**Kick-off: six-axis robot arm for fibre laser welding**

Our customer runs its own sheet-metal welding cells on two shifts and pays for every repair. It wants a floor-mounted six-axis arm that carries a laser welding head. We plan 300 a year.

**Work**
- Payload is 10 kg at the tool face, including the head and its mounting. Its centre of mass may lie 80 mm ahead of the face and 40 mm off its axis.
- Reach is at least 1,250 mm from the base axis to the wrist centre.
- The base turns at least 150 degrees each way. It must stop mechanically even if the control fails.
- The first three axes reach 130 degrees/s and the last three 220 degrees/s, in about 0.3 s.
- Repeatability is ±0.1 mm.
- The head's stand-off must adjust by 50 mm under program control, with the arm still.
- Joints last 5,000 h before a rebuild.

**Fits**
- The cell's bed has eight M16 holes at (±172, ±132) and (±132, ±172) mm from the base axis, and 10 mm dowels at (±172, ±172).
- The tool face is ISO 9409-1-50-4-M6.
- The bought head has a QBH fibre socket, cooling water and shielding gas.
- A separate cabinet supplies 220 V servo power and 24 V for brakes. Its cables must unplug at the arm.

**Conditions**
- The cell is guarded and light-tight, with weld fume, metal dust and spatter. None may reach drives or plugs.
- ISO 10218-1 applies.
- The arm is craned in and weighs at most 180 kg with its tool.
- The customer's fitters must be able to change wear parts and wrist cables without stripping the arm.

**Cost**
- Aim for USD 9,000 in parts and assembly, without the laser head and cabinet.

We have turning, milling, gear cutting, sheet-metal work, welding, 3D printing and painting in house. Regular suppliers cover all common casting methods, forging, extrusion, moulding, heat treatment, plating and electronics.

The designer's answer:

## What the payload asks of each joint

The links are 170 mm from base axis to shoulder, 580 mm to the elbow, then 155 mm up and 640 mm out to the wrist. Reach is 170 + 580 + √(155² + 640²) = 1,409 mm. The tool face lies 110 mm beyond.

With the arm level and 10 kg at the face, I estimate 377 N m at J2 and 131 N m at J3. The payload's centre, 80 mm further out, adds 98.1 N × 0.08 m = 8 N m to each. About J4 and J5 the payload takes 98.1 × √(0.19² + 0.04²) = 19 N m.

J1 carries no weight, only inertia. I estimate 55 kg m² outstretched, so reaching 163 degrees/s (2.84 rad/s) in 0.3 s takes 55 × 2.84 / 0.3 = 520 N m.

## Where the weight and the cables go

| Choice | Taken | Rejected | Why it loses |
|---|---|---|---|
| J1 drive | Hollow reducer, motor beside it | Motor on the axis | It blocks the centre, so the harness must wrap round the outside |
| J2 reducer | Cycloidal, 412 N m | Next size down, 167 N m | J2 needs 385 N m |
| J3 motor | In the elbow | At the shoulder, with a linkage | Moving 3.5 kg saves 3.5 × 9.81 × 0.58 = 20 N m, too little for a smaller J2 reducer, and adds pivots |
| Upper arm | Aluminium casting | The same shape in iron | About 14 kg more at mid-length adds 40 N m: 425 against 410 |
| J4 drive | Belt beside a hollow reducer | Motor on the axis | The wrist leads need the centre |

J2 has no balancer: the estimated 385 N m is 6% inside the rating, and a balancer is one more thing to maintain.

## Six drives from catalogue frames

| Axis | Need, N m | Motor × ratio | Reducer rated / peak | Allowed rated / peak | Degrees/s |
|---|---|---|---|---|---|
| J1 | 520, starting | 4.9 × 108.8 = 533 | 490 / 1,225 | 410 / 980 | 163 |
| J2 | 385, holding | 6.4 × 121 = 774 | 412 / 1,029 | 410 / 1,020 | 148 |
| J3 | 139, holding | 3.2 × 81 = 259 | 167 / 412 | 165 / 410 | 223 |
| J4 | 19, payload | 0.64 × 72.2 = 46 | 39 / 98 | 32 / 90 | 250 |
| J5 | 19, payload | 0.64 × 66.7 = 43 | 25 / 56 | 25 / 56 | 270 |
| J6 | 4, payload | 0.32 × 50 = 16 | 16 / 34 | 11 / 33 | 337 |

Every motor has a brake and an absolute encoder. The reducers' own bearings carry the links. J5 also has a 6807 bearing on a support in the opposite cheek of the fork, so the wrist is held on both sides.

J1's motor drives a 97-tooth gear through a 29-tooth pinion, module 1.5. The teeth are hobbed and case-hardened but not ground, which serves the price. As cut, the pair has 0.15 mm of backlash. At the tool face that is 0.15 / (72.75 × 32.54) × 1,518 = 0.10 mm in total.

## Stopping a runaway base

The outstretched arm at full speed holds ½ × 55 × 2.845² = 223 J. A rigid stop would pass that blow into the castings. I hang a mild steel tongue from the turret, 15.88 mm thick, with a buffer on each side. It meets a lug on the base at about ±167 degrees, just past the ±165 degree working range.

If the control fails, its 980 N m limit may fail too. At its peak, three times the rated torque, the motor gives 3 × 533 = 1,600 N m and pushes with 1,600 / 0.18 = 8.9 kN at the lug. A tongue 24 mm wide all along would bend at 5.2 kN, and the motor would then push it aside.

So the tongue widens from 24 mm at the lug to 44 mm at its root, 103 mm above the buffers. There it bends at 235 × 15.88 × 44² / 4 / 103 = 17,500 N, and along the taper at hardly less, about 17 kN. Blow and push together bend it 223 / (17 − 8.9) = 28 mm, and it still holds the motor. After such a hit it is unscrewed and replaced. But a failed control may also let the motor reach its 4,500 rpm. Then ½ × 55 × 4.33² = 516 J would bend the tongue 64 mm, and its tip, only 25 mm below the lug's top, may ride over. Tongue, screws and lug must be reworked for that before release.

Steel stronger than its grade may raise the 17 kN to 27. Four M10 screws hold the tongue: the worst then bears 30 kN in shear, of 42, where two screws would have to bear 61 each. The lug's root sees 27,000 × 17 / 4,800 = 96 MPa. Grey iron could crack under such a blow, so the base is ductile iron, which yields at about 250.

## Castings for links, sheet and bar for the rest

At 300 a year, sand patterns are affordable. Pressure die casting cannot form these closed hollows. Castings mostly have 3 mm of machining stock and 1.5 degrees of draft. Base and turret are iron: it is cheap and stiff, and the mass limit allows it low down.

| Pieces | Material | Process |
|---|---|---|
| Base | Ductile iron | Sand cast, milled |
| Turret | Ductile iron | Cored sand casting, milled |
| Upper arm, elbow, neck, fork, wrist, caps and covers | Aluminium A356 | Sand cast, machined |
| J1 gear and pinion | 16MnCr5 | Turned, hobbed, case-hardened |
| J4 ring, conduit flanges, tool adapter, reducer pulleys | Aluminium 6061-T6 | Turned, then milled or drilled |
| Bracket, head mount, wrist lid | Aluminium 6061-T6 | Milled |
| J6 ring, tool flange, J1 sleeve, J5 support | Steel C45 | Turned, blackened |
| Motor plates, connector plate, bottom plate, J1 stop, J5 washer | Steel S235 | Laser cut; tapped where needed |
| Clip angle | Steel S235 | Sawn from angle, drilled |
| Elbow lid | Aluminium 5052-H32 | Laser cut |
| J4 sleeve, J5 liner | Acetal | Turned |
| Gaskets | NBR, 1 mm | Cut from sheet |
| Battery board | FR4 | Etched, soldered |

Motors, reducers, belts, bearings, seals, connectors and the stand-off slide are bought.

## Leads that twist, and leads that get replaced

Twelve motor leads run as a 32 mm trunk through J1's sleeve, bore 38.1 mm. The twisting length is 920 mm between clips, so ±165 degrees is 165 / 0.92 = 179 degrees per metre. The eight leads of J3 to J6 then run in a conduit up the outside of the upper arm.

The J5 and J6 leads end in four plugs behind the elbow lid. A worn wrist lead is therefore changed without drawing the trunk, though the fork must come off its ten screws. The two connectors at the base differ in size, so they cannot be crossed.

## The head and its stand-off

A bracket on the tool face carries a ball-screw slide with 60 mm of stroke, which moves the head along its beam. Dowels locate each joint from adapter to head, so a replaced head returns to its place. Fibre, water and gas come in a separate outer conduit.

## Building and servicing it

J1's reducer goes under the turret, which is lowered onto the base. Then come J1's motor, J2's drive and the upper arm. The elbow, with the J3 and J4 drives, is built aside and bolted on, and J1 to J3 are greased and plugged. The J4 ring and the neck follow, then the fork with J5, J6 and the wrist. Last are trunk, covers and tool.

Each joint has a notched flat on both sides of its gap, so a feeler finds the encoder's zero after a repair. J1 to J3 have grease plugs. J4's belt is tensioned by a jack screw reached from outside. Three M12 eyebolts, rated 340 kg each, go in under J1's cover for lifting.

## Check against the brief

- **Payload 10 kg:** to be tested. Estimates are 385 of 410 N m at J2 and 139 of 165 at J3. J2's margin is thin, so the links must be weighed and its sum redone first. The welding tool's own centre lies further out than 80 and 40 mm, but at about 4.6 kg it asks less of J2 to J5, and J6's 11 N m hold it out to 11 / 45 = 0.24 m off the axis, beyond its farthest corner.
- **Reach 1,250 mm:** met, 1,408 mm at J3's limit, 1.4 degrees short of straight.
- **Base rotation 150 degrees:** met, 165 each way. **Mechanical stop:** to be tested. By the sums above it holds at 163 degrees/s even if the motor drives on at its peak, 17 kN against 8.9, but isn't shown to at 4,500 rpm.
- **Speeds:** met; the slowest are 148 degrees/s against 130, and 250 against 220. **0.3 s start:** to be tested.
- **Repeatability ±0.1 mm:** to be tested. J1's gears alone can use half of that band; the reducers' lost motion has to be added.
- **5,000 h:** to be tested. J1 to J3 are rated for 6,000 h at a mean of 15 rpm. For J4 to J6 the life of the wave generators' bearings has yet to be worked out.
- **Stand-off 50 mm:** met, 60 mm.
- **Mass 180 kg:** estimated 160 kg with tool; to be weighed. **Craning in:** met, each eyebolt bears 240 kg even at a 45 degree slant (DIN 580).
- **Bed, tool face and unplugging cabinet cables:** met, with eight 18 mm and four 10 mm holes at the bed's places, four M6 on a 50 mm circle round a 31.5 mm pilot, and plugs at base and tool.
- **Fume and dust:** to be tested. Covers have gaskets and motor shafts have seals. The base's bottom plate has no gasket, so a bead of sealant closes the 1.5 mm gap round it. The tool's inline plugs hang in the open, so they are IP67 types in spatter sleeves. The stand-off slide's slot is bared for up to 50 mm and needs a cover strip.
- **Wear parts and wrist cables:** missed in part. Belts are changed behind their covers, J4's with its motor out and the wrist leads unplugged, but a new wrist lead needs the fork taken off, and a shaft seal needs its motor taken out, or at J1 the whole arm lifted off the base. The neck needs a covered opening through which a lead can be changed with the fork on; the neck's stiffness then has to be worked out. To the customer: may J1's seal wait for the rebuild after 5,000 h?
- **ISO 10218-1:** to be tested with the cabinet.
- **USD 9,000:** not costed. Sand castings, sheet plates, unground gears and catalogue drives serve it, but suppliers' quotes must show it before release.

What these choices leave open:
- Run at full speed throughout, J2 and J3 would bear only 354 and 127 N m. The controller must limit their duty.
- Hanging a full 10 kg beyond the welding tool would ask an estimated 447 and 177 N m, above both ratings.
- J2 to J6 have no hard stops and rely on safety-rated limits. Their brakes may be released by hand only with the arm slung, except to free someone trapped who is not under it. For that the cabinet gets a spring-return button for every brake, J1's too, which opens it in short pulses, so that an unslung arm sinks in small steps, to be tested. J2 and J3 also need a bolt-in lock for when a motor, and its brake with it, is out. It must hold 385 and 139 N m across the joint; its shape and its holes in the castings have yet to be worked out.
- The outer conduit restricts J5 and J6 while this tool is fitted. At the head it is only tied to the fibre plug, so a bracket must be added to take its pull.

The model below doesn't yet have the neck's opening, the locks for J2 and J3, the slide's cover strip, the conduit's bracket or a J1 stop reworked for 4,500 rpm, and I won't release it without them.

design.py (build123d, millimetres) builds the pieces and their assembly, and ends with product, the parts list, where each made piece names the folder of its shop programs. Its other words: bodies: what moves as one, the first standing still; joins: how the copies of a body hold; joints: a tree, each at 0 in the pose drawn; stops: copies that meet at the end of a range; couples: gears, screws, belts and cables; cables: drawn only; order: each copy with the way it comes from, and how far; show: about six seconds of the product at work; stands: false if it is held, hung or bolted down; mounted: what a wall, door or bench holds; yearly: how many are made in a year; spec: the ratings, loads, sizes and flows of such a product; drives: what moves each axis; tools: tool points with their payload; tolerances: datums, sizes and fits that matter, by piece. Part 1 of 5:

FILE: design.py
import math
from functools import cache
from typing import NamedTuple

from build123d import *


# Axes. The arm faces -y; each link has its own frame, and its castings are drawn in that frame.
SHOULDER_OUT, SHOULDER_HIGH = 170, 505
ARM_LENGTH, ELBOW_OFFSET, FOREARM_LENGTH = 580, 155, 640
SWING, LEAN, RISE, ROLL, TILT = -2, 24.4, 11, 4.5, -4.5
STUD_DEEP = 15  # the anchor studs reach so far into the bed that the sole lies on

BASE = Pos(0, 0, STUD_DEEP)
TURRET = BASE * Rot(0, 0, SWING)
ARM = TURRET * Pos(0, -SHOULDER_OUT, SHOULDER_HIGH) * Rot(-LEAN, 0, 0)
ELBOW = ARM * Pos(0, 0, ARM_LENGTH) * Rot(LEAN - RISE, 0, 0)
FOREARM = ELBOW * Pos(0, 0, ELBOW_OFFSET) * Rot(0, ROLL, 0)
FORK = FOREARM * Pos(0, -FOREARM_LENGTH, 0)
WRIST = FORK * Rot(TILT, 0, 0)

# Shop sizes
STOCK, DRAFT = 3, 1.5  # machining stock and draft of the castings
BLEND = 4  # where two forms of a casting meet
SLIM_BOSS = 10  # across an M4 or M5 boss that only a thin wall feeds
LEAD_IN = 0.5  # chamfer at bores and spigots
PLAY, PRESS = 0.04, 0.02  # off the diameter of a spigot in its H7 bore, and off the hole of a pressed dowel
MILLED_PLAY = 0.08  # off a large spigot, where it or its bore is milled
GASKET_SHEET, GASKET = 1, 0.8  # as cut and as squeezed; gaskets are drawn as cut
PITCH = {3: 0.5, 4: 0.7, 5: 0.8, 6: 1, 8: 1.25, 10: 1.5, 12: 1.75, 14: 2}
TAP_DRILL = {3: 2.5, 4: 3.3, 5: 4.2, 6: 5, 8: 6.8, 10: 8.5, 12: 10.2}
CLEARANCE = {3: 3.4, 4: 4.5, 5: 5.5, 6: 6.6, 8: 9, 10: 11, 12: 13.5, 14: 15.5}  # ISO 273 medium
HEAD = {3: 5.5, 4: 7, 5: 8.5, 6: 10, 8: 13, 10: 16, 14: 21}  # ISO 4762
HEX_KEY = {3: 2.5, 4: 3, 5: 4, 6: 5, 8: 6, 10: 8, 14: 12}
COUNTERBORE = {4: 8, 5: 10, 6: 11, 8: 15}
WASHER = {5: (5.3, 10, 1), 10: (10.5, 20, 2), 14: (15, 28, 2.5)}  # ISO 7089: bore, outside, thickness
POINT = 0.3  # height of a 118 degree drill point, in diameters
MARK_WIDE, MARK_HIGH, MARK_DEEP, NOTCH_WIDE, NOTCH_DEEP = 20, 6, 1, 2.4, 2  # the zero marks beside each joint's gap
CLIP_WALL, CLIP_WIDE = 1.5, {4: 9, 6: 15}  # DIN 3016 P-clips, by their screws


def at_x(x, y=0, z=0):
    """A plane that looks along +x; its own axes are y and z."""
    return Plane((x, y, z), (0, 1, 0), (1, 0, 0))


def at_y(y, x=0, z=0):
    """A plane that looks forward, along -y; its own axes are x and z."""
    return Plane((x, y, z), (1, 0, 0), (0, -1, 0))


def at_z(z, x=0, y=0):
    return Plane((x, y, z), (1, 0, 0), (0, 0, 1))


def over(plane, turn=0):
    """The same plane looking the other way, turned about its new normal."""
    return Plane(plane.location * Rot(180, 0, 0) * Rot(0, 0, turn))


def polar(r, angle):
    return (r * math.cos(math.radians(angle)), r * math.sin(math.radians(angle)))


def circle_of(count, r, first=0):
    return [polar(r, first + 360 * k / count) for k in range(count)]


def corners(u, v, centre=(0, 0)):
    return [(centre[0] + a * u, centre[1] + b * v) for a, b in ((1, 1), (-1, 1), (-1, -1), (1, -1))]


def outline(points):
    """A sketch through corners (u, v) or (u, v, radius)."""
    with BuildSketch() as sketch:
        Polygon(*[p[:2] for p in points], align=None)
        for u, v, *radius in points:
            if radius:
                fillet(sketch.vertices().sort_by_distance((u, v, 0))[0], radius[0])
    face = sketch.face()
    return face if face.normal_at().Z > 0 else -face


def turned(profile, at=Plane.XY, mode=Mode.ADD):
    """Feature: a profile of (radius, height) revolved about the plane's normal."""
    revolve(Plane(at.origin, at.x_dir, -at.y_dir) * outline(profile), Axis(at.origin, at.z_dir), mode=mode)


def pad(face, at, height, taper=0, mode=Mode.ADD):
    """Feature: a sketch laid on a plane and extruded along its normal."""
    extrude(at * face, amount=height, taper=taper, mode=mode)


def disc(d, centre=(0, 0)):
    return Pos(*centre) * Face(Wire.make_circle(d / 2))


def slab(u0, u1, v0, v1, radius=0):
    return outline([(u, v, radius)[:3 if radius else 2] for u, v in ((u0, v0), (u1, v0), (u1, v1), (u0, v1))])


def bore(at, d, depth, lead_in=0):
    """Feature: a flat-bottomed bore into the face that the plane lies on."""
    mouth = [(d / 2 + lead_in, 0), (d / 2, -lead_in)] if lead_in else [(d / 2, 0)]
    turned([(0, 0), *mouth, (d / 2, -depth), (0, -depth)], at, Mode.SUBTRACT)


def drilled(at, d, depth):
    """Feature: a blind hole with the drill's point."""
    turned([(0, 0), (d / 2, 0), (d / 2, -depth), (0, -depth - POINT * d)], at, Mode.SUBTRACT)


def radial(axis, r, angle):
    """A plane that touches a cylinder about the normal of axis, and looks outward."""
    return Plane(axis.location * Rot(0, 0, angle) * at_x(r).location)


def mark_at(face, r, angle):
    """The place of a zero mark on a rim: the plane looks across the joint's gap, and its x points outward from the mark's flat."""
    return Plane(face.location * Rot(0, 0, angle) * Pos(r - MARK_DEEP, 0))


def notch(half):
    with BuildSketch() as s:
        SlotOverall(2 * half, NOTCH_WIDE)
    return s.face()


def zero_mark(at):
    """Feature: a flat with a notch. A feeler drops into both notches of a joint at the one angle where its encoder is set."""
    pad(slab(0, 2 * NOTCH_WIDE, -MARK_WIDE / 2, MARK_WIDE / 2, NOTCH_WIDE / 2) + notch(NOTCH_DEEP), at.offset(-MARK_HIGH), MARK_HIGH + STOCK, mode=Mode.SUBTRACT)


def zero_mark_from_outside(at):
    """Feature: the same mark, where no cutter can come along the joint's axis."""
    outward = radial(at, 0, 0)
    pad(slab(-MARK_WIDE / 2, MARK_WIDE / 2, -MARK_HIGH, STOCK, NOTCH_WIDE / 2), outward, STOCK, mode=Mode.SUBTRACT)
    pad(Rot(0, 0, 90) * notch(MARK_HIGH), outward, -NOTCH_DEEP, mode=Mode.SUBTRACT)


def skim(at, face):
    """Feature: the machining stock taken off a cast face."""
    pad(face, at, STOCK + 1, mode=Mode.SUBTRACT)


def blend(part, radius, chosen):
    """Feature: a fillet on the edges whose middle the rule chooses."""
    fillet([e for e in part.edges() if chosen(e @ 0.5)], radius)


def is_hollow(solid, edge):
    middle = edge @ 0.5
    normals = [face.normal_at(middle) for face in solid.faces() if edge in face.edges()]
    return len(normals) == 2 and edge.length > 1 and normals[0].dot(normals[1]) < 0.97 and solid.is_inside(middle + (normals[0] - normals[1]).normalized() * 0.3)


def blend_hollows(part, radius, chosen):
    """Feature: a fillet in the sharp inside corners whose middle the rule chooses."""
    fillet([e for e in part.edges() if chosen(e @ 0.5) and is_hollow(part.solid(), e)], radius)


class Bolts(NamedTuple):
    """A set of socket screws. The plane lies on the tapped face and looks toward the heads (away from them if side is -1)."""
    plane: Plane
    spots: list
    size: int
    grip: float
    length: float
    side: int = 1
    through: float = 0  # thickness of a wall that is tapped right through
    washer: float = 0  # thickness of a washer under each head
    passage: float = 0  # depth to which a plug's hole is drilled on

    @property
    def thread(self):
        return self.through + 2 * PITCH[self.size] if self.through else round(self.length - self.grip - self.washer + 1.6 * PITCH[self.size], 1)

    @property
    def drilled(self):
        return self.passage or round(self.thread + 2 * PITCH[self.size], 1)

    def on(self, plane):
        return self._replace(plane=Plane(plane.location * self.plane.location))

    def seen_from(self, plane):
        return self._replace(plane=Plane(plane.location.inverse() * self.plane.location))

    def mouths(self, lift=0):
        return [self.plane.location * Pos(u, v, self.side * lift) * Rot(0 if self.side > 0 else 180, 0, 0) for u, v in self.spots]

    def cut(self, profile):
        with BuildPart() as tool:
            turned(profile)
        return [mouth * tool.part.solid() for mouth in self.mouths()]

    def threads(self):
        deep = self.through or self.thread
        return [{"male": False, "d": self.size, "pitch": PITCH[self.size], "from": list(a.position), "to": list(b.position)} for a, b in zip(self.mouths(), self.mouths(-deep))]


def tapped(*sets):
    """Feature: tapped holes, with the tap drill's depth and point. A grease passage opens in a drafted wall, and starts outside it."""
    for b in sets:
        r, core, start = b.size / 2, TAP_DRILL.get(b.size, b.size - 2) / 2, 0.5 if b.passage else 0
        add(b.cut([(0, start), (r, start), (r, -b.thread), (core, -b.thread), (core, -b.drilled), (0, -b.drilled - 2 * core * POINT)]), mode=Mode.SUBTRACT)


def cleared(b, sunk=0):
    """Feature: clearance holes through the clamped piece, counterbored over the heads by sunk."""
    r = CLEARANCE[b.size] / 2
    top = [(COUNTERBORE[b.size] / 2, b.grip), (COUNTERBORE[b.size] / 2, b.grip + sunk)] if sunk else []
    add(b.cut([(0, 0), (r, 0), (r, b.grip), *top, (0, b.grip + sunk)]), mode=Mode.SUBTRACT)


class Pins(NamedTuple):
    """A set of dowels, half in each piece. The plane lies on the joint; they are pressed into the piece ahead of it (behind it if side is -1), and slip into the other."""
    plane: Plane
    spots: list
    size: int
    length: int
    side: int = 1
    centre: tuple = ()  # a diamond pin is relieved toward the pilot or round dowel that stands here

    on, seen_from = Bolts.on, Bolts.seen_from

    def first(self):
        """The round dowel of a pair."""
        return self._replace(spots=self.spots[:1])

    def diamond(self):
        """The pin that only clocks its piece: the second of a pair, or the one beside a pilot."""
        return self._replace(spots=self.spots[-1:], centre=self.spots[0] if len(self.spots) > 1 else (0, 0))

    def hole(self, pressed):
        return self.size - PRESS * pressed

    @property
    def deep(self):
        return self.length / 2 + 1

    def mouths(self, pressed=True):
        return [self.plane.location * Pos(u, v) * Rot(180 if pressed == (self.side > 0) else 0, 0, 0) for u, v in self.spots]


def reamed(pins, pressed=True, through=0):
    """Feature: the dowels' holes in one of the two pieces, blind or through a wall."""
    for mouth in pins.mouths(pressed):
        (bore if through else drilled)(Plane(mouth), pins.hole(pressed), through or pins.deep)


class Clip(NamedTuple):
    """A cushioned P-clip. The plane lies on its seat, at its screw; its eye stands toward +x, and the leads run along y."""
    plane: Plane
    d: int
    screw: int

    @property
    def bolt(self):
        return Bolts(Plane.XY, [(0, 0)], self.screw, CLIP_WALL, 2 * self.screw)

    @property
    def eye(self):
        return Vector((self.d + HEAD[self.screw]) / 2 + 2 * CLIP_WALL, 0, self.d / 2 + CLIP_WALL)


class Servo(NamedTuple):
    """An AC servo with brake and absolute encoder. It stands on z = 0, its shaft toward +z."""
    name: str
    frame: int
    corner: int
    pilot: int
    pilot_high: float
    circle: int
    screw: int
    flange: float
    shaft: int
    shaft_long: int
    key: int
    end_screw: int
    stator: int
    brake: int
    encoder: int
    bearing: tuple
    grams: int

    def bolts(self, length, through=0):
        return Bolts(Plane.XY, circle_of(4, self.circle / 2, 45), self.screw, self.flange, length, -1, through)

    def end_bolt(self, grip, length):
        return Bolts(at_z(self.shaft_long), [(0, 0)], self.end_screw, grip, length)

    @property
    def room(self):
        return round(0.84 * self.frame)

    @property
    def plug(self):
        return 4 + self.frame // 10

    @property
    def rear_entry(self):
        return self.frame <= 60

    def socket(self, kind):
        """The mouth of the square power socket or the round signal socket. The small frames have both on the rear cap, under the nearest cover."""
        back = self.stator + self.brake
        if self.rear_entry:
            return over(at_z(-back - self.encoder - self.plug / 2, (self.plug - 1) * (-1 if kind == "power" else 1), self.frame / 10))
        return over(at_y(self.frame / 2 + self.plug, z=self.plug - self.stator) if kind == "power" else at_y((self.frame + self.plug) / 2, z=-back - self.encoder / 2))


class Reducer(NamedTuple):
    """A reducer. Its seat is z = 0 and its output looks toward +z."""
    name: str
    flange_d: int
    flange_t: int  # negative: the flange lies behind the seat
    body_d: int
    back: float
    front: float
    output_d: int
    face: float
    input_d: int
    hole: int  # through the output
    race: int  # section of the main bearings
    wall: int  # behind a flexspline; a cycloidal unit has none
    case_bolts: Bolts
    output_bolts: Bolts
    dowel: Pins  # clocks the link on the output
    grams: tuple  # case, each bearing, output, input
    way: tuple = ()  # where grease passes through the output


def tapered(r, run, draft):
    """The radius of a drafted barrel, so far from its parting."""
    return r - abs(run) * math.tan(math.radians(draft))


def grease_outlet(axis, chamber_x, motor_x, r, draft, sump_r, angle):
    """Old grease leaves a reducer's chamber by a blind hole in the motor's wall, and by a plugged radial one from there to the outside."""
    middle = (chamber_x + motor_x) / 2
    skin = tapered(r, middle, draft)
    return (Bolts(radial(axis.offset(middle), skin, angle), [(0, 0)], GREASE_PLUG, 0, GREASE_PLUG, passage=round(skin - sump_r)),
            over(Plane(axis.location * Pos(*polar(sump_r, angle), chamber_x))))


def two_groups(r, step):
    return [polar(r, side + k * step) for side in (0, 180) for k in (-1, 0, 1)]


# Servos and reducers, in catalogue frames
SERVO_130 = Servo("AC servo motor 130 frame 220 V 2 kW 6.4 N m 3000 rpm (4500 at most) with 24 V brake, absolute encoder, oil seal and thermal protector", 130, 165, 110, 6, 145, 8, 15, 22, 45, 6, 6, 120, 42, 28, (25, 52, 15), 8200)
SERVO_100 = Servo("AC servo motor 100 frame 220 V 1.5 kW 4.9 N m 3000 rpm (4500 at most) with 24 V brake, absolute encoder, oil seal and thermal protector", 100, 130, 95, 5, 115, 8, 10, 19, 32, 6, 6, 102, 38, 22, (20, 47, 14), 5600)
SERVO_80 = Servo("AC servo motor 80 frame 220 V 1 kW 3.2 N m 3000 rpm (4500 at most) with 24 V brake, absolute encoder, oil seal and thermal protector", 80, 106, 70, 3, 90, 6, 10, 19, 35, 6, 5, 100, 36, 24, (20, 42, 12), 3500)
SERVO_60 = Servo("AC servo motor 60 frame 220 V 200 W 0.64 N m 3000 rpm (4500 at most) with 24 V brake, absolute encoder, oil seal and thermal protector", 60, 80, 50, 3, 70, 4, 7.5, 14, 25, 5, 5, 55, 30, 20, (15, 32, 9), 1200)
SERVO_40 = Servo("AC servo motor 40 frame 220 V 100 W 0.32 N m 3000 rpm (4500 at most) with 24 V brake, absolute encoder, oil seal and thermal protector", 40, 54, 30, 2.5, 46, 4, 5, 8, 18, 3, 3, 58, 28, 18, (10, 26, 8), 650)
DRAIN_ANGLE, J5_WASHER_T, J5_WASHER_D, J5_WASHER_BORE = 140, 1.9, 43.5, 14
J1_UNIT = Reducer("hollow cycloidal reducer size 50C, 32.54:1, 490 N m at 15 rpm, 1225 N m peak", 222, 22, 182, -10, 57, 150, 65, 60, 46, 8, 0,
                  Bolts(Plane.XY, circle_of(8, 104, 22.5), 8, 22, 35), Bolts(at_z(65), circle_of(9, 60), 10, 18, 35), Pins(at_z(65), [polar(60, 20)], 10, 20), (6000, 230, 7350, 790), polar(62, -DRAIN_ANGLE))
J2_UNIT = Reducer("cycloidal reducer size 40E, 121:1, 412 N m at 15 rpm, 1029 N m peak", 190, 24, 160, -21, 48, 136, 55, 35, 14, 10, 0,
                  Bolts(Plane.XY, circle_of(16, 87.5, 11.25), 8, 24, 40), Bolts(at_z(55), two_groups(42, 40), 14, 18, 40, washer=WASHER[14][2]), Pins(at_z(55), [(0, -45)], 10, 20), (3300, 300, 5200, 400), (0, 42))
J3_UNIT = Reducer("cycloidal reducer size 20E, 81:1, 167 N m at 15 rpm, 412 N m peak", 145, 20, 124, -21, 40, 104, 44, 30, 12, 9, 0,
                  Bolts(Plane.XY, circle_of(16, 67.5, 11.25), 6, 20, 30), Bolts(at_z(44), two_groups(33, 40), 10, 15, 30, washer=WASHER[10][2]), Pins(at_z(44), [(0, -35)], 8, 16), (1700, 190, 2400, 220), (0, 33))
J4_UNIT = Reducer("sealed hollow strain wave reducer size 25, 50:1, 39 N m, 98 N m peak", 110, 12, 88, -19, 12, 76, 27, 36, 28, 6, 11,
                  Bolts(Plane.XY, circle_of(12, 50, 15), 4, 12, 20), Bolts(at_z(27), circle_of(8, 33, 22.5), 5, 9, 16), Pins(at_z(27), [(33, 0)], 5, 12), (650, 65, 430, 255))
J5_UNIT = Reducer("sealed strain wave reducer size 20, 50:1, 25 N m, 56 N m peak", 90, -6, 72, -10, 7.5, 60, 21, 12, 0, 6, 3,
                  Bolts(Plane.XY, circle_of(12, 41, 15), 3, 6, 12, -1, 8), Bolts(at_z(21), circle_of(8, 13), 5, 6, 16, washer=J5_WASHER_T), Pins(at_z(21), [polar(19, 22.5)], 5, 10), (310, 50, 380, 110))
J6_UNIT = Reducer("strain wave reducer size 17 for a motor's shaft, 50:1, 16 N m, 34 N m peak", 80, 16, 56, -3, 12, 40, 16, 16, 10, 6, 3,
                  Bolts(at_z(-7), circle_of(12, 36, 15), 3, 23, 30), Bolts(at_z(16), circle_of(6, 12), 4, 3, 10), Pins(at_z(16), [(0, 12)], 4, 8), (440, 30, 70, 60))
J1_RATIO, J2_RATIO, J3_RATIO, WAVE_RATIO = 32.54, 121, 81, 50
J1_INPUT_FLANGE, J1_INPUT_BORE, J1_INPUT_BEARING, J4_INPUT_BORE, INPUT_KEY = 13, 48, (20, 30), 29, 4
J2_END, J3_END, J6_END = SERVO_130.end_bolt(10, 25), SERVO_80.end_bolt(8, 20), SERVO_40.end_bolt(2, 8)
SEAL_WIDE, O_RING, O_RING_AT, GROOVE = 7, 2, -6, (1.5, 2.8)
FACE_RING, GREASE_WAY, GREASE_PLUG, DRAIN_PLUG, J6_CAP_T = 16, 8, 10, 12, 3  # O-rings round the openings in the cycloidal outputs, and the cap in J6's
MOTOR_CORD, MOTOR_GROOVE, J6_MOTOR_RING = 1.5, (1.1, 2), 33  # O-rings under the flanges of the two motors that close a grease chamber; their grooves' depth and width
KEY_PROUD, KEYWAY_DEEP, SLIP = 0.4, 0.47, 0.02  # a key's height over its shaft and its keyway's depth, in widths; play of a keyed hub

# Base
FOOT, FOOT_THICK, FOOT_CORNER, FOOT_PAD = 400, 18, 48, 20
ANCHOR_FAR, ANCHOR_NEAR, ANCHOR_D = 172, 132, 18
ANCHORS = corners(ANCHOR_FAR, ANCHOR_NEAR) + corners(ANCHOR_NEAR, ANCHOR_FAR)
STUDS = [(-ANCHOR_NEAR, -ANCHOR_FAR), (ANCHOR_FAR, ANCHOR_NEAR)]  # two hold it for shipping and trials; a cell takes M16 bolts in all eight holes
STUD, STUD_HIGH, ANCHOR_WASHER = 12, 55, (13, 30, 6)  # DIN 7349 washers bridge the holes
FOOT_PINS = Pins(at_z(FOOT_PAD), corners(ANCHOR_FAR, ANCHOR_FAR), 10, 2 * FOOT_PAD)  # H7, for the dowels of the cell's bed
DRUM_FOOT_R, DRUM_TOP_R, DRUM_HIGH, BASE_WALL = 182, 177, 250, 7
LUG_WIDE, LUG_IN, LUG_OUT, LUG_HIGH = 40, 173, 191, 282  # J1's stop lug
LUG_FOOT, LUG_KNEE, LUG_ROOT, LUG_FILLET = 210, 240, 7, 2.3  # its corbel, and the radii at its sides and behind it
RIM_BEVEL, J1_MARK_ANGLE = 3, -115
BASE_MARK = mark_at(at_z(DRUM_HIGH - RIM_BEVEL), DRUM_TOP_R, J1_MARK_ANGLE)
BOX_WIDE, BOX_BACK, BOX_HIGH = 200, 295, 243
WINDOW_WIDE, WINDOW_HIGH, WINDOW_MID = 136, 166, 125
DECK_LOW, DECK_HIGH, DECK_BOSS_D, RIB = 173, 183, 176, 7
TURRET_LOW = 253
J1_SEAT = over(at_z(TURRET_LOW))
J1_FACE = TURRET_LOW - J1_UNIT.face
J1_OUTPUT = J1_UNIT.output_bolts.on(J1_SEAT)
J1_WEB_LOW = J1_FACE - J1_OUTPUT.grip
J1_DOWEL = J1_UNIT.dowel.on(J1_SEAT)
DRAIN_Z = (J1_FACE + J1_WEB_LOW) / 2
DRAIN_R = DRUM_FOOT_R + (DRUM_TOP_R - DRUM_FOOT_R) * (DRAIN_Z - FOOT_THICK) / (DRUM_HIGH - FOOT_THICK)
DRAIN_SUMP = over(Plane(J1_SEAT.location * Pos(*J1_UNIT.way, J1_UNIT.face)))  # J1's grease leaves under the reducer, and through a rib to the outside
J1_OUTLET = Bolts(radial(at_z(DRAIN_Z), DRAIN_R, DRAIN_ANGLE), [(0, 0)], DRAIN_PLUG, 0, DRAIN_PLUG, passage=round(DRAIN_R - math.hypot(*J1_UNIT.way)))
SKIRT_R, SKIRT_LOW, SKIRT_EDGE, TRUNK_D = DRUM_TOP_R + 1, 113, 5, 32  # the drum's wall runs on through the box, and ends in a round edge where the harness passes under it
BASE_CLIP_R, BASE_CLIP_ANGLE, BASE_CLIP_Z = 164, 30, 47
BASE_CLIP = Clip(over(at_z(BASE_CLIP_Z, *polar(BASE_CLIP_R, BASE_CLIP_ANGLE)), 180 - BASE_CLIP_ANGLE), TRUNK_D, 6)
HOLLOW_R, HOLLOW_HALF, HOLLOW_BACK = DRUM_FOOT_R - BASE_WALL, BOX_WIDE / 2 - BASE_WALL - 2, BOX_BACK - BASE_WALL
BOTTOM_Z, BOTTOM_T, BOTTOM_GAP, BOSS_IN, BOSS_D, BOSS_HIGH = 9, 1.52, 1.5, 8, 16, 20  # the plate that shuts the base lies inside the sole, under bosses on the walls
BOTTOM_BOSSES = [Rot(0, 0, -60 * k) * Pos(HOLLOW_R - BOSS_IN, 0) for k in range(4)] + [Pos(0, HOLLOW_BACK - 2 * BOSS_D) * Rot(0, 0, a) * Pos(HOLLOW_HALF - BOSS_IN, 0) for a in (0, 180)]
BOTTOM_BOLTS = Bolts(at_z(BOTTOM_Z), [(boss.position.X, boss.position.Y) for boss in BOTTOM_BOSSES], 5, BOTTOM_T, 10, -1)
PILOT_DEEP = 4
SLEEVE_D, SLEEVE_BORE, SLEEVE_COLLAR, SLEEVE_COLLAR_T, SLEEVE_TOP = 45, 38.1, 56, 4, 306
COLLAR_PLAY = 0.1  # the reducer seats on the base, and an O-ring holds the sleeve's collar down
LUG_T, LOCK_T, EARTH_SCREW = 0.8, 0.5, 4
BASE_EARTH = Bolts(over(at_y(DRUM_TOP_R, 55, 150), 180), [(0, 0)], EARTH_SCREW, LUG_T + LOCK_T, 8)  # in the box

# Connector plate and what it carries, in the plate's frame (z = 0 on its inner face)
PLATE_WIDE, PLATE_HIGH, PLATE_T = 166, 196, 4.76
PLATE_SEAT = over(at_y(BOX_BACK + GASKET, z=WINDOW_MID), 180)
PLATE_BOLTS = Bolts(at_z(-GASKET), [*corners(76, 91), (76, 0), (-76, 0), (0, 91), (0, -91)], 5, PLATE_T + GASKET, 12, through=BASE_WALL)
SOCKET_AT = {"power": (0, -62), "signal": (0, 2)}  # heavy-duty connectors of two sizes, 24B and 10B: neither hood fits the other
SOCKET_LONG, SOCKET_SPAN = {"power": 112, "signal": 65}, {"power": 130, "signal": 83}  # their cut-outs, and between their screws
SOCKET_WIDE, SOCKET_ACROSS, SOCKET_DEEP = 35, 32, 16
SOCKET_BOLTS = Bolts(at_z(PLATE_T), [p for kind, c in SOCKET_AT.items() for p in corners(SOCKET_SPAN[kind] / 2, SOCKET_ACROSS / 2, c)], 4, 5.5, 10, through=PLATE_T)
BOARD_WIDE, BOARD_HIGH, BOARD_CORNER, BOARD_T, BOARD_MID, BOARD_LIFT = 100, 54, 3, 1.6, 50, 8
BOARD_HOLES = corners(BOARD_WIDE / 2 - 5, BOARD_HIGH / 2 - 5)
BOARD_SEAT = over(at_z(-BOARD_LIFT, y=BOARD_MID))
BOARD_POSTS = Bolts(at_z(-BOARD_LIFT), BOARD_HOLES, 3, 0, 4, through=PLATE_T).on(BOARD_SEAT)
BOARD_BOLTS = Bolts(Plane.XY, BOARD_HOLES, 3, BOARD_T, 6).on(BOARD_SEAT)
BOARD_PLUG = (42, 0)
CELL_HOLDERS, HOLDER_PEGS, PEG_D = [(12, 10), (12, -10)], [(-2.75, -6), (-49.25, 6)], 2.6  # Keystone 2460, from its plus pin
EARTH_BOLT = Bolts(over(at_z(0, -58, -6)), [(0, 0)], EARTH_SCREW, LUG_T + LOCK_T, 6, through=PLATE_T)

# Turret
DISC_R, DISC_RIM, DISC_TOP, TURRET_WALL = 170, 297, 304, 7
NECK_HALF, NECK_R, NECK_BACK, NECK_TOP = 95, 149, -38, 448
BARREL_R, BARREL_LEFT, BARREL_RIGHT, BARREL_WALL = 105, -103, 105, 8
SPOUT_OUT, SPOUT_ANGLE, SPOUT_LESS = 125, -58, 58  # the teardrop's tip: its distance, its direction, and how much smaller it is
WELL_TOP, WELL_R, WELL_LEFT, WELL_RIGHT, WELL_FRONT = 457, 168, -128, 70, -48
WELL_NEAR, WELL_FAR = -10, 141  # its two slanted walls, from J1's axis
FLOOR, CHAMBER_TOP, J1_MOTOR_FACE, J1_PAD = 294, 280, 298, 110
POCKET_IN, POCKET_OUT, POCKET_TOP = 126, 162, 286
FEED_RIB, FEED_RIB_LOW = 50, 255  # across the pocket, so that a riser on the rim feeds the ring of the reducer's seat
MODULE, PINION_TEETH, GEAR_TEETH, BACKLASH = 1.5, 29, 97, 0.075  # the backlash comes off each gear as hobbed, and the teeth grow in hardening
J1_MOTOR_TURN = 71  # its corners clear the cored well by 4
J1_CENTRES = MODULE * (PINION_TEETH + GEAR_TEETH) / 2
GEAR_LOW, GEAR_WIDE, GEAR_HUB, GEAR_HUB_HIGH, GEAR_BORE = 267, 12, 84, 3, 54
GEAR_SEAT = Plane(Pos(0, 0, GEAR_LOW - GEAR_HUB_HIGH) * Rot(0, 0, 90 + (180 - (90 - J1_MOTOR_TURN) * PINION_TEETH) / GEAR_TEETH))  # turned into mesh
PINION_WIDE, PINION_HUB, PINION_LONG, PINION_WAY = 14, 34, 26, 52
PINION_SCREW = Bolts(at_y(-PINION_HUB / 2, z=PINION_WIDE + 6), [(0, 0)], 5, 0, 6, through=(PINION_HUB - SERVO_100.shaft) / 2)
J1_MOTOR_SEAT = over(at_z(J1_MOTOR_FACE, y=J1_CENTRES), J1_MOTOR_TURN)
PINION_SEAT = over(J1_MOTOR_SEAT.offset(SERVO_100.shaft_long))
J1_MOTOR = SERVO_100.bolts(20).on(J1_MOTOR_SEAT)
J1_CASE = J1_UNIT.case_bolts.on(J1_SEAT)
GEAR_BEARING, GEAR_RACE, GEAR_BALL, GEAR_SHOULDER = (60, 78, 10), 3, 5, 63  # 6812, pressed on the gear's neck; its outer ring floats in an H7 seat in the turret
J1_SEAL_D, J1_SEAL_LOW, SEAL_BOSS_D, SEAL_BOSS_TOP = 58, CHAMBER_TOP + GEAR_BEARING[2] + 1, 70, 302
INLET_ANGLE, INLET_Z = 45, 272  # J1's grease goes in through the disc's rim, over the reducer
J1_INLET = Bolts(radial(at_z(INLET_Z), DISC_R, INLET_ANGLE), [(0, 0)], GREASE_PLUG, 0, GREASE_PLUG, passage=DISC_R - J1_UNIT.body_d / 2 + 2)
GEAR_BOLTS = Bolts(Plane.XY, circle_of(6, 36), 4, 7.5, 16)
J1_COVER_SEAT = at_z(WELL_TOP + GASKET)
J1_COVER_HIGH, COVER_WALL, COVER_GRIP = 15, 4, 6
J1_COVER = Bolts(at_z(WELL_TOP), [(107, 115), (-30, 155), (-117, -8), (58, -36)], 5, COVER_GRIP + GASKET, 16)
# The robot is lifted by three M12 eyebolts (DIN 580, 340 kg each), which go into bosses under J1's cover. With the upper arm 45 degrees back and the forearm upright, its weight lies between them
EYEBOLTS, EYE_BOSS_D, EYE_BOSS_HIGH = Bolts(at_z(WELL_TOP), [(20, -31), (-98, 79), (78, 130)], 12, 0, 20.5), 30, 35
J2_SEAT_X, J2_MOTOR_X, J2_CHAMBER_X, J2_SEAL_D = -79, -35, -55, 52
J2_AXIS = at_x(0, -SHOULDER_OUT, SHOULDER_HIGH)
J2_SEAT, J2_MOTOR_SEAT = over(J2_AXIS.offset(J2_SEAT_X)), over(J2_AXIS.offset(J2_MOTOR_X), -90 - SPOUT_ANGLE)
J2_CASE, J2_MOTOR = J2_UNIT.case_bolts.on(J2_SEAT), SERVO_130.bolts(25).on(J2_MOTOR_SEAT)
J2_OUTLET, J2_SUMP = grease_outlet(J2_AXIS, J2_CHAMBER_X, J2_MOTOR_X, BARREL_R, DRAFT, 68, -122)
J2_MARK_ANGLE = 154.5
TURRET_MARKS = [mark_at(J1_SEAT, DISC_R, -J1_MARK_ANGLE), mark_at(over(J2_AXIS.offset(BARREL_LEFT)), tapered(BARREL_R, BARREL_LEFT, DRAFT), -J2_MARK_ANGLE)]
J2_CAP_SEAT = J2_AXIS.offset(BARREL_RIGHT + GASKET)
J2_CAP_R, J2_CAP_WAIST, J2_CAP_HIGH, J2_CAP_FACE_R, CAP_WALL, CAP_GRIP, CAP_SEAT = 102, 50, 85, 69, 4.5, 7, 1.6
J2_CAP = Bolts(at_z(-GASKET), [polar(94, SPOUT_ANGLE + a) for a in (-128, -46, 46, 128)], 5, CAP_GRIP + GASKET, 16)
TURRET_PORT = over(at_x(WELL_LEFT - 4, 18, 372))
ANGLE_LEG, ANGLE_T, ANGLE_X, ANGLE_FACE = 31.75, 6.35, (-62, -17), -BASE_CLIP.eye.Z  # a steel angle holds the harness's clip upright over the sleeve
ANGLE_BOLTS = Bolts(at_z(SEAL_BOSS_TOP), [(x, -33) for x in (-36, -54)], 5, ANGLE_T, 12)
TURRET_CLIP = Clip(over(at_y(ANGLE_FACE, -BASE_CLIP.eye.X, SEAL_BOSS_TOP + 20)), TRUNK_D, BASE_CLIP.screw)
TURRET_EARTH = BASE_EARTH._replace(plane=Plane(Pos(-70, 35, FLOOR) * Rot(0, 0, 180)))
TIE_PAD = Plane(Vector(*polar(132, 45), 345) - Vector(*polar(-WELL_NEAR + 3, 135), 0), (1, 1, 0), (1, -1, 0))
TIE_HOLES = Bolts(TIE_PAD, [(0, 14), (0, -14)], 5, 0, 4)  # they end blind in the pad and the wall

# J1's stop is a mild steel tongue with a buffer on each side, which meets the base's lug 2 degrees past each end of the range.
# It bends at 17 to 27 kN, evenly along its taper: 223 J, the outstretched arm at full speed, with the motor's push of 8.9 kN on top, take 28 mm at most, and it is then renewed
STOP_PAD, STOP_Z, STOP_T, STOP_HEAD, STOP_STEM, STOP_LONG = LUG_IN, 400, 15.88, (45, 30), 24, 143
STOP_ROOT, STOP_TAPER = 44, 112  # the stem's width at its head, and where it starts to widen, above the lug
STOP_SEAT = over(at_y(STOP_PAD, z=STOP_Z), 180)
STOP_BOLTS = Bolts(Plane.XY, corners(30, 18), 10, STOP_T, 30, through=20)
BUFFER_D, BUFFER_HIGH, BUFFER_AT = 15, 8, STOP_LONG - 10
BUFFER_STUDS = [Bolts(plane, [(0, 0)], 4, 0, 6) for plane in (at_x(STOP_STEM / 2, -BUFFER_AT, STOP_T / 2), over(at_x(-STOP_STEM / 2, -BUFFER_AT, STOP_T / 2)))]

# Conduit, its flanges and clamps
CONDUIT = 35
PORT_D, PORT_HIGH, PORT_PILOT, PORT_BORE, PORT_THREAD, PORT_WALL, PORT_SPIGOT = 98, 22, 60, 56, 36, 8, 3
PORT_SUNK = 5
PORT_BOLTS = Bolts(at_z(-GASKET), circle_of(4, 41.5), 4, GASKET + PORT_HIGH - PORT_SUNK, 25)
TURRET_PORT_BOLTS = PORT_BOLTS.on(TURRET_PORT.offset(GASKET))
GLAND_LONG, GLAND_RING, BUNDLE_D = 34, (36.5, 50, 1.5), 18
CLAMP_WIDE, CLAMP_THICK, CLAMP_HIGH, CLAMP_AXIS = 50, 20, 49, 27
CLAMP_BOLTS = Bolts(Plane.XY, [(0, 0)], 5, 4, 16)  # under the conduit

# Upper arm: its front and back edges are arcs through (y, z); its levels are (x, how far those edges lie in), with the parting between two runs
ARM_FRONT, ARM_BACK, ARM_BLEND = [(-76, 25), (-37, 290), (-71, 555)], [(90, 25), (101, 290), (72, 555)], 70
ARM_INNER, ARM_PARTING, ARM_OUTER, ARM_WALL = -140, -152, -248, 8
ARM_LEVELS = [[(ARM_INNER, 9), (-143, 3.2), (-147, 1), (ARM_PARTING, 0)], [(ARM_PARTING, 0), (-238, 23)], [(-238, 23), (-243, 25.5), (-246.5, 30), (ARM_OUTER, 36)]]
ARM_ROOM_LEVELS = [[(ARM_INNER - ARM_WALL, 11), (ARM_PARTING - 2, 8)], [(ARM_PARTING - 2, 8), (-233, 30)], [(-233, 30), (-238, 33), (ARM_OUTER + ARM_WALL, 38)]]
# A cross wall over the shoulder's open end keeps the section in shape when J1 twists the arm. The core runs through its window
CROSS_WALL_Z, CROSS_WALL_T, CROSS_WALL_DRAFT, CROSS_WALL_ROOT, CROSS_WINDOW = 122, 5, 1, 3, 50
ARM_HOLES, ARM_HOLE_D = [(25, 180), (28, 395)], 60
J3_SEAT_X = -94
HUB_DRAFT, J3_MARK_ANGLE = 1.2, 180


class Hub(NamedTuple):
    unit: Reducer
    seat: Plane
    z: float
    r: float
    face: float
    rim: float
    mark: float


HUBS = [Hub(J2_UNIT, over(at_x(J2_SEAT_X), 30), 0, 104, -105, -204, J2_MARK_ANGLE),
        Hub(J3_UNIT, over(at_x(J3_SEAT_X, z=ARM_LENGTH), -28), ARM_LENGTH, 85, -121, -190, J3_MARK_ANGLE)]
MOUTHS = [(45, 100), (562, 492)]  # where each open end leaves its hub's rim and where it reaches the outer face
J2_OUTPUT, J3_OUTPUT = (h.unit.output_bolts.on(h.seat) for h in HUBS)
GREASE_PLUGS = [Bolts(at_z(h.unit.face + h.unit.output_bolts.grip), [h.unit.way], GREASE_PLUG, 0, GREASE_PLUG, through=h.unit.output_bolts.grip).on(h.seat) for h in HUBS]
ARM_DOWELS = [h.unit.dowel.on(h.seat) for h in HUBS]
ARM_MARKS = [mark_at(at_x(h.face, z=h.z), tapered(h.r, h.face - ARM_PARTING, HUB_DRAFT), h.mark) for h in HUBS]
WEEP_D, WEEP_DEEP, WEEP_HOLE = 5, 20, over(at_x(ARM_INNER - ARM_WALL, 47, 538))  # drains the recess round J3's reducer
ARM_PAD_X = -253
ARM_CLAMPS = [over(at_x(ARM_PAD_X, 20, z)) for z in (185, 392)]

# Elbow housing
ELBOW_R, ELBOW_LEFT, ELBOW_RIGHT, ELBOW_WALL = 86, -119, 96, 7
CASE_HALF, CASE_BACK, CASE_LOW, CASE_TOP, CASE_BEVEL = 70, 66, 84, 225, 13
NOSE_R, NOSE_FRONT, NOSE_CONE = 65, -141, (-114, 88)
STEM_HALF, STEM_TOP, STEM_LOW = 46, -114, -88
STEM_KNEE = (-94, 56)  # from here down, the hollow runs parallel to the stem's front
SADDLE_X, SADDLE_Y = CASE_HALF - CASE_BEVEL - 1, 26  # half the block on which the box meets the barrel
J3_MOTOR_X, J3_CHAMBER_X, J3_SEAL_D = -53, -70, 45
J3_SEAT, J3_MOTOR_SEAT = over(at_x(J3_SEAT_X)), over(at_x(J3_MOTOR_X), 225)
J3_CASE, J3_MOTOR = J3_UNIT.case_bolts.on(J3_SEAT), SERVO_80.bolts(20).on(J3_MOTOR_SEAT)
J3_OUTLET, J3_SUMP = grease_outlet(at_x(0), J3_CHAMBER_X, J3_MOTOR_X, ELBOW_R, HUB_DRAFT, 54, -45)
J3_CAP_SEAT = at_x(ELBOW_RIGHT + GASKET)
J3_CAP_R, J3_CAP_WAIST, J3_CAP_HIGH, J3_CAP_FACE_R = 83, 24, 41, 66
J3_CAP = Bolts(at_z(-GASKET), circle_of(4, 75), 5, CAP_GRIP + GASKET, 16)
J4_AXIS = at_y(0, z=ELBOW_OFFSET)
J4_SEAT_Y, J4_WALL = -119, 14
J4_SEAT = at_y(J4_SEAT_Y, z=ELBOW_OFFSET)
J4_CASE = J4_UNIT.case_bolts.on(J4_SEAT)
ELBOW_PORT = over(at_x(-CASE_HALF - 3, -8, ELBOW_OFFSET - 2), 8)
ELBOW_PORT_BOLTS = PORT_BOLTS.on(ELBOW_PORT.offset(GASKET))
TOP_PADS, TOP_PAD_HIGH, TOP_PAD_LONG, TOP_HOLE_X = (-76, 42), 233, 76, 25
TOP_CLAMP = at_z(TOP_PAD_HIGH, -TOP_HOLE_X, TOP_PADS[0])
TOP_HOLES = CLAMP_BOLTS._replace(plane=at_z(TOP_PAD_HIGH), spots=[(x, y) for y in TOP_PADS for x in (-TOP_HOLE_X, TOP_HOLE_X)])
LID_T, LID_LIP = 4.76, 12
LID_SEAT = over(at_y(CASE_BACK + GASKET, z=ELBOW_OFFSET), 180)
LID_BOLTS = Bolts(at_z(-GASKET), corners(63, 38), 4, LID_T + GASKET, 12)
SIDE_HOLE = Bolts(at_x(CASE_HALF, 59, 163), [(0, 0)], 4, 0, 6)  # for a cable tie's foot
ELBOW_CLIP = Clip(over(at_x(46, -6, 168), 90), 10, 4)  # on a boss that J4's motor plate passes
BREAK_PLUG_SIZE, BREAK_PLUGS = (13, 11, 28), [at_x(-18, y, z) for z in (170, 186) for y in (30, 46)]  # the forearm's leads part from the trunk behind the lid
J4_MARK_ANGLE = 180
ELBOW_MARKS = [mark_at(over(at_x(ELBOW_LEFT)), tapered(ELBOW_R, ELBOW_LEFT, HUB_DRAFT), -J3_MARK_ANGLE), mark_at(J4_AXIS.offset(-NOSE_FRONT - STOCK), CASE_HALF - 1.5, J4_MARK_ANGLE)]

# Belt stages, HTD 3M, 9 wide
BELT_PITCH, BELT_WIDE, BELT_BACK, PITCH_LINE, GROOVE_D, GROOVE_DEEP = 3, 9, 1.2, 0.38, 2, 1.25
J4_TEETH, J4_CENTRES, J4_BELT = (36, 52), 58, 249
J5_TEETH, J5_CENTRES, J5_BELT = (30, 40), 124.4, 354
PULLEY_WIDE, PULLEY_HUB = 9.5, 7
MOTOR_PLATE_T, POST_HIGH, SLOT = 4.76, 25, 3
J4_PULLEY_HUB, SMALL_HUB, PULLEY_FLANGE, FLANGE_PROUD = 44, 24, 1, 2
J4_POSTS = Bolts(at_z(J4_UNIT.back), corners(35, 15), 4, 0, 6, -1)
J4_PLATE_SEAT = J4_SEAT.offset(J4_UNIT.back - POST_HIGH - MOTOR_PLATE_T)
J4_MOTOR_SEAT = Plane(J4_PLATE_SEAT.location * Pos(0, -J4_CENTRES))
J4_PLATE = Bolts(at_z(MOTOR_PLATE_T), J4_POSTS.spots, 4, MOTOR_PLATE_T, 12, -1)
BELT_MOTOR = SERVO_60.bolts(12, MOTOR_PLATE_T)
J4_PLATE_TOP, J4_WINDOW = 81, (27, 32, 74)  # from the motor's axis; the window's half width, foot and head
J4_JACK = Bolts(at_z(TOP_PAD_HIGH, 6, J4_PLATE_SEAT.origin.Y - MOTOR_PLATE_T / 2), [(0, 0)], 6, 0, 50, through=20)  # pushes the plate down in its slots
J4_BELT_Z, J5_BELT_Z = 19, 16.5  # each belt's middle, from its motor's face
J4_BELT_AT = J4_BELT_Z + J4_UNIT.back - POST_HIGH - MOTOR_PLATE_T  # and J4's from its reducer's seat

# Forearm: ring, neck and cable sleeve, each along its own z
RING_R, RING_BACK, RING_T, NECK_PILOT, NECK_PILOT_DEEP = 65, -142, 16, 90, 3
RING_SEAT = at_y(RING_BACK)
J4_OUTPUT = J4_UNIT.output_bolts.on(at_y(J4_SEAT_Y))
J4_DOWEL = J4_UNIT.dowel.on(at_y(J4_SEAT_Y))
RING_MARK = mark_at(over(Plane.XY), RING_R, -J4_MARK_ANGLE)
NECK_SEAT = RING_SEAT.offset(RING_T)

NECK_FLANGE, NECK_LONG, NECK_ROOT_R, NECK_END_R, NECK_BORE, NECK_CIRCLE_R = 10, 250, 48, 46.5, 78, 55.5
NECK_BOLTS = Bolts(Plane.XY, circle_of(12, NECK_CIRCLE_R), 5, NECK_FLANGE, 20, washer=WASHER[5][2])
SPIGOT_D, SPIGOT_LONG, SPIGOT_BORE, SPIGOT_SCREWS, SPIGOT_SCREW_AT, SPIGOT_SUNK = 82, 24, 62, 10, 11, 0.6
SPIGOT_ROOM = 31  # the neck's bore runs on past the spigot, round the screw of the leads' clip
# The fork is clocked to J4's zero mark by a dowel between ring and neck, and by one in its spigot that enters a slot in the neck's underside
NECK_DOWEL = Pins(Plane.XY, [polar(NECK_CIRCLE_R, 105)], 5, 10, -1)
FORK_DOWEL = Pins(radial(at_z(NECK_LONG - 7), SPIGOT_D / 2, 270), [(0, 0)], 5, 10, -1)
J4_SLEEVE_D, J4_SLEEVE_BORE, J4_SLEEVE_COLLAR, J4_COLLAR_T, J4_SLEEVE_LONG = 27, 22, 34, 3, 82

# Fork, from the wrist's centre
FORK_ROOT = FOREARM_LENGTH + RING_BACK - RING_T - NECK_LONG
NECK_IN_FORK = NECK_SEAT.offset(-FOREARM_LENGTH)
ROOT_R, CHEEK_R, CHEEK_HALF, CHEEK_OUT, CHEEK_LEFT, CHEEK_RIGHT, THROAT, FORK_WALL = 59, 57, 46, 68, -38.5, 47.5, 85, 7
CHEEK_CONE = (196, 178, 84)
GAP_STOCK, GAP_CORNER, MOTOR_ROOM = 2, 6, 90  # the gap that the wrist swings in is milled
J5_MARK_ANGLE = 172
FORK_MARK = mark_at(over(at_x(CHEEK_RIGHT)), CHEEK_R, -J5_MARK_ANGLE)
NECK_CLIP = Clip(Plane(over(at_y(FORK_ROOT + SPIGOT_LONG)).location * Rot(0, 0, 90) * Pos(-(SPIGOT_D + SPIGOT_BORE) / 4, 0)), 10, 4)  # on the spigot's end
J5_SEAT_X, BELT_POCKET_R, SUPPORT_X = 55, 46, -46.5
J5_SEAT = over(at_x(J5_SEAT_X))
J5_CASE = J5_UNIT.case_bolts.on(J5_SEAT)
J5_MOTOR_SEAT = Plane(at_x(J5_SEAT_X, J5_CENTRES).location * Rot(0, 0, 90))
J5_PLATE = Bolts(Plane.XY, corners(35.5, 12), 4, MOTOR_PLATE_T, 12, through=J5_SEAT_X - CHEEK_RIGHT)
MOTOR_WINDOW, PLATE_POCKET, BELT_WAY = (J5_CENTRES - 32, J5_CENTRES + 42, 31), (J5_CENTRES - 32, J5_CENTRES + 42, 41), 27  # from, to, half width
SUPPORT_SEAT = at_x(SUPPORT_X)
CHEEK_CLIP = Clip(over(at_x(-55.5, 65, -8), 72), 6, 4)  # on a boss, and aimed along the liner's rim
SUPPORT_D, SUPPORT_BORE, SUPPORT_FLANGE, SUPPORT_FLANGE_T, SUPPORT_LONG = 35, 30, 56, 4, 17
SUPPORT_BOLTS = Bolts(Plane.XY, circle_of(4, 23, 45), 4, SUPPORT_FLANGE_T, 12, -1, CHEEK_LEFT - SUPPORT_X)
# An acetal cup lines the support and carries the loop of J6's leads. The heads of the support's screws key it, and the side cover keeps it in
LINER_SEAT = SUPPORT_SEAT.offset(-SUPPORT_FLANGE_T)
LINER_R, LINER_WALL, LINER_FLOOR, LINER_DEEP, LINER_PLAY = 43.5, 1.5, 5, 18, 0.1
LINER_GAP, LINER_GAP_ANGLE = 24, -47  # where the leads enter its rim
BEARING_D, BEARING_WIDE, BEARING_PRESS = 47, 7, 0.02  # 6807 in an N7 seat, against a shoulder; its inner ring floats on the support
SIDE_SEATS = [at_x(CHEEK_OUT + GASKET), over(at_x(-CHEEK_OUT - GASKET))]
SIDE_RIM, SIDE_END, SIDE_WALL = 4, 188, 3.5
SIDE_TIERS = [(43, 29, 162, 13), (32, 20, 142, 21)]  # radius, half width, length, height
SIDE_BOLTS = Bolts(at_z(-GASKET), [(-51, 0), (88, 40), (88, -40), (174, 39), (174, -39)], 4, SIDE_RIM + GASKET, 12)

# Wrist body, lid and tool flange
WRIST_R, WRIST_LEFT, WRIST_RIGHT, WRIST_IN = 57, -37, 46, (-27, 26)
CROWN_RIGHT, CROWN_HALF, CROWN_TOP, STUB_R, STUB_END, STUB_PILOT = 37, 46, 59, 41, -74, 62
J5_OUTPUT = J5_UNIT.output_bolts.on(J5_SEAT)
J5_DOWEL = J5_UNIT.dowel.on(J5_SEAT)
WRIST_MARK = mark_at(at_x(WRIST_RIGHT), WRIST_R, J5_MARK_ANGLE)
STUB_BORE_DEEP, SHELF_T = 33, 12  # J6's motor passes a bored way, and its leads are clipped to a shelf behind it
WRIST_CLIP = Clip(Plane(Pos(-10.5, 28, -4) * Rot(0, 0, 165)), 6, 4)
CROWN_SEAT = at_z(CROWN_TOP + GASKET)
CROWN_LID_T, CROWN_NOTCH = 10, 6.5
CROWN_BOLTS = Bolts(at_z(-GASKET), corners(31, 40), 4, 3 + GASKET, 12)
J6_RING_T, J6_RING_SPIGOT = 7, 4
J6_RING_FLOOR = J6_UNIT.back - 0.5  # clear of the reducer's spigot, so that only its flange seats
J6_SEAT = over(at_z(STUB_END - J6_RING_T))
J6_MOTOR_SEAT = over(at_z(STUB_END + J6_RING_SPIGOT))
J6_CASE, J6_MOTOR = J6_UNIT.case_bolts.on(J6_SEAT), SERVO_40.bolts(12, J6_RING_T + J6_RING_SPIGOT + J6_RING_FLOOR)
FLANGE_RECESS, FLANGE_GAP, J6_MARK_ANGLE = 3, 1, 90
FLANGE_SEAT = J6_SEAT.offset(J6_UNIT.face - FLANGE_RECESS)
FLANGE_D, FLANGE_T, FLANGE_PILOT, FLANGE_PILOT_DEEP, FLANGE_CIRCLE, DOWEL = 63, 16, 31.5, 10, 50, 6  # ISO 9409-1-50-4-M6: the pilot is free for 6 over the screws
J6_MARK = mark_at(at_z(J6_UNIT.flange_t), J6_UNIT.flange_d / 2, J6_MARK_ANGLE)
FLANGE_MARK = mark_at(over(at_z(FLANGE_RECESS)), FLANGE_D / 2, J6_MARK_ANGLE)
FLANGE_BOLTS, FLANGE_DOWEL = (b.on(at_z(FLANGE_RECESS - J6_UNIT.face)) for b in (J6_UNIT.output_bolts, J6_UNIT.dowel))
ADAPTER_SEAT = FLANGE_SEAT.offset(FLANGE_T)
ADAPTER_T, ADAPTER_SPIGOT = 15, 5
ADAPTER_BOLTS = Bolts(Plane.XY, circle_of(4, FLANGE_CIRCLE / 2, 45), 6, 8, 16, through=FLANGE_T)
ADAPTER_DOWEL = Pins(Plane.XY, [(0, FLANGE_CIRCLE / 2)], DOWEL, 12)

# Bracket, stand-off unit, head mount and laser head, in the wrist's frame
BRACKET_TOP = ADAPTER_SEAT.origin.Z - ADAPTER_T
BRACKET_T, BRACKET_NOSE, BRACKET_ARM, BRACKET_LEG, BRACKET_LOW = 20, 30, 24, (-90, -63), -274
BRACKET_CORNER = 12
BRACKET_BOLTS = Bolts(at_z(BRACKET_TOP), [(-11, 0), (11, 0)], 6, 17, 30, -1)
SLIDE_X, SLIDE_Y, SLIDE_Z, CARRIAGE_Y = (-135, 46), (-42, -BRACKET_T / 2), (-273, -233), -56
CARRIAGE_X, STROKE = (-120, -20), (-10, 50)
RUNNER_X, RUNNER_WIDE, RUNNER_DEEP = (-110, -70), (18, 26), 10
SLIDE_BOLTS = Bolts(at_y(-BRACKET_T / 2), [(sum(BRACKET_LEG) / 2, z) for z in (-243, -263)], 6, 13, 25, -1)
TOOL_EARTH = BASE_EARTH._replace(plane=over(at_y(BRACKET_T / 2, sum(BRACKET_LEG) / 2, -226), 90))
MOUNT_X, MOUNT_FRONT, MOUNT_LOW, MOUNT_TOP = (-114, -70), -129, -302, -230
HEAD_X, HEAD_Y, HEAD_Z = (-165, -7), (-142, -84), (-276, -222)
MOUNT_WALL = HEAD_Y[1] + 0.5
MOUNT_BOLTS = Bolts(at_y(CARRIAGE_Y), corners(12, 10, (sum(MOUNT_X) / 2, -253)), 5, 22, 30)
HEAD_BOLTS = Bolts(at_z(HEAD_Z[0]), corners(12, 12, (sum(MOUNT_X) / 2, -108)), 5, 20, 30, -1)
# A dowel and a diamond pin locate each joint from the adapter to the head, and the bracket fits one way round only
BRACKET_DOWELS = Pins(at_z(BRACKET_TOP), [(-26, 0), (23, 0)], 5, 12)
SLIDE_DOWELS = Pins(at_y(-BRACKET_T / 2), corners(9, 16, (sum(BRACKET_LEG) / 2, sum(SLIDE_Z) / 2))[1::2], 4, 12, -1)
MOUNT_DOWELS = Pins(at_y(CARRIAGE_Y), [(sum(MOUNT_X) / 2 + u, sum(SLIDE_Z) / 2) for u in (-17, 17)], 4, 12)
HEAD_DOWELS = Pins(at_z(HEAD_Z[0]), [(sum(MOUNT_X) / 2, y) for y in (-124, -92)], 4, 12, -1)
COLUMN_RIGHT, COLUMN_FRONT, COLUMN_TOP, FIBRE_AT, FIBRE_TOP = -107, -135, -141, (-137, -106), 24
BEAM, NOZZLE_TIP, DIAL_AT = (-112, -248), 90, (-74, -249)
HEAD_COVER_T, HEAD_COVER_LOW, HEAD_COVER_SEAM = 2, -216, -204
HEAD_SCREWS = [Bolts(at_y(COLUMN_FRONT), [(x, -174) for x in (-153, -112)], 3, 0, 6), Bolts(at_x(6, *BEAM), circle_of(4, 21, 45), 3, 0, 6)]
FIBRE_PLUG_D, CONDUIT_MOUTH = 18, (-142, -94)  # the conduit's slit end lies round the plug's shank
TIE_Z, TIE_WIDE, TIE_T = 7, 4.8, 1.2
HOSE_D, HOSE_TIE_WIDE, HOSE_TIES = 6, 2.5, [(-117, -112, -11), (-117, -132, -116)]
COUPLING_AT, COUPLING_D, COUPLING_LONG = (-167, -92, -86), 13, 40
MOTOR_PLUG_AT, MOTOR_PLUG_D, MOTOR_PLUG_LONG = Pos(-161, -52, -147) * Rot(0, 20, 0), 16, 50
SENSORS_X, SENSOR_HIGH, RAIL_HIGH, SEAM_WIDE = (-30, 10), 5, 8, 0.6
LEAD_PLUG_AT, LEAD_PLUG_SIZE = (-112, -66, -130), (14, 10, 35)
SLIDE_MOTOR_END, SLIDE_PLUG, SLIDE_MID = -210, -158, (sum(SLIDE_Y) / 2, sum(SLIDE_Z) / 2)
FITTINGS = {"left": at_z(COLUMN_TOP, -157, -127), "right": at_z(COLUMN_TOP, -117, -126), "gas": over(at_x(MOUNT_X[0], -108, -288))}
ELBOW_FITTINGS = {"water in": at_y(COLUMN_FRONT, -130, -266), "water out": at_y(COLUMN_FRONT, -152, -246),
                  "fibre out": over(at_x(FIBRE_AT[0] - 11, FIBRE_AT[1], -38), 180), "fibre in": at_x(FIBRE_AT[0] + 11, FIBRE_AT[1], -38)}
FITTING_LONG, FITTING_OUT = 14, 9
PORTS_M5 = {name: Bolts(plane, [(0, 0)], 5, 0, 4) for name, plane in (FITTINGS | ELBOW_FITTINGS).items()}
HEAD_PORTS, FIBRE_PORTS = ([PORTS_M5[name] for name in names] for names in (("left", "right", "water in", "water out"), ("fibre in", "fibre out")))
GAS_PORT = PORTS_M5["gas"]
GAS_WAY = Bolts(at_z(HEAD_Z[0], MOUNT_X[0] + 8, GAS_PORT.plane.origin.Y), [(0, 0)], 4, 0, 14)  # up into the head
GAS_RING, GAS_CORD, GAS_RING_DEEP = 6, 1.5, 1.1


def casting(body, room):
    """Feature: the raw casting, with its stock."""
    add(body)
    add(room, mode=Mode.SUBTRACT)


def drafted(face, at, height):
    """Feature: a sketch drawn from the parting both ways, or by (ahead, behind)."""
    ahead, behind = height if isinstance(height, tuple) else (height, height)
    extrude(at * face, amount=ahead, taper=DRAFT)
    extrude(-(at * face), amount=behind, taper=DRAFT)


def wall_boss(spot, skin):
    """The section of a slim screw boss: round at its nose, and run straight into the nearest wall of an outline."""
    way = skin.outer_wire().closest_points(Vector(spot))[0] - Vector(spot)
    return Pos(*spot) * Rot(0, 0, math.degrees(math.atan2(way.Y, way.X))) * (disc(SLIM_BOSS) + slab(0, way.length, -SLIM_BOSS / 2, SLIM_BOSS / 2))
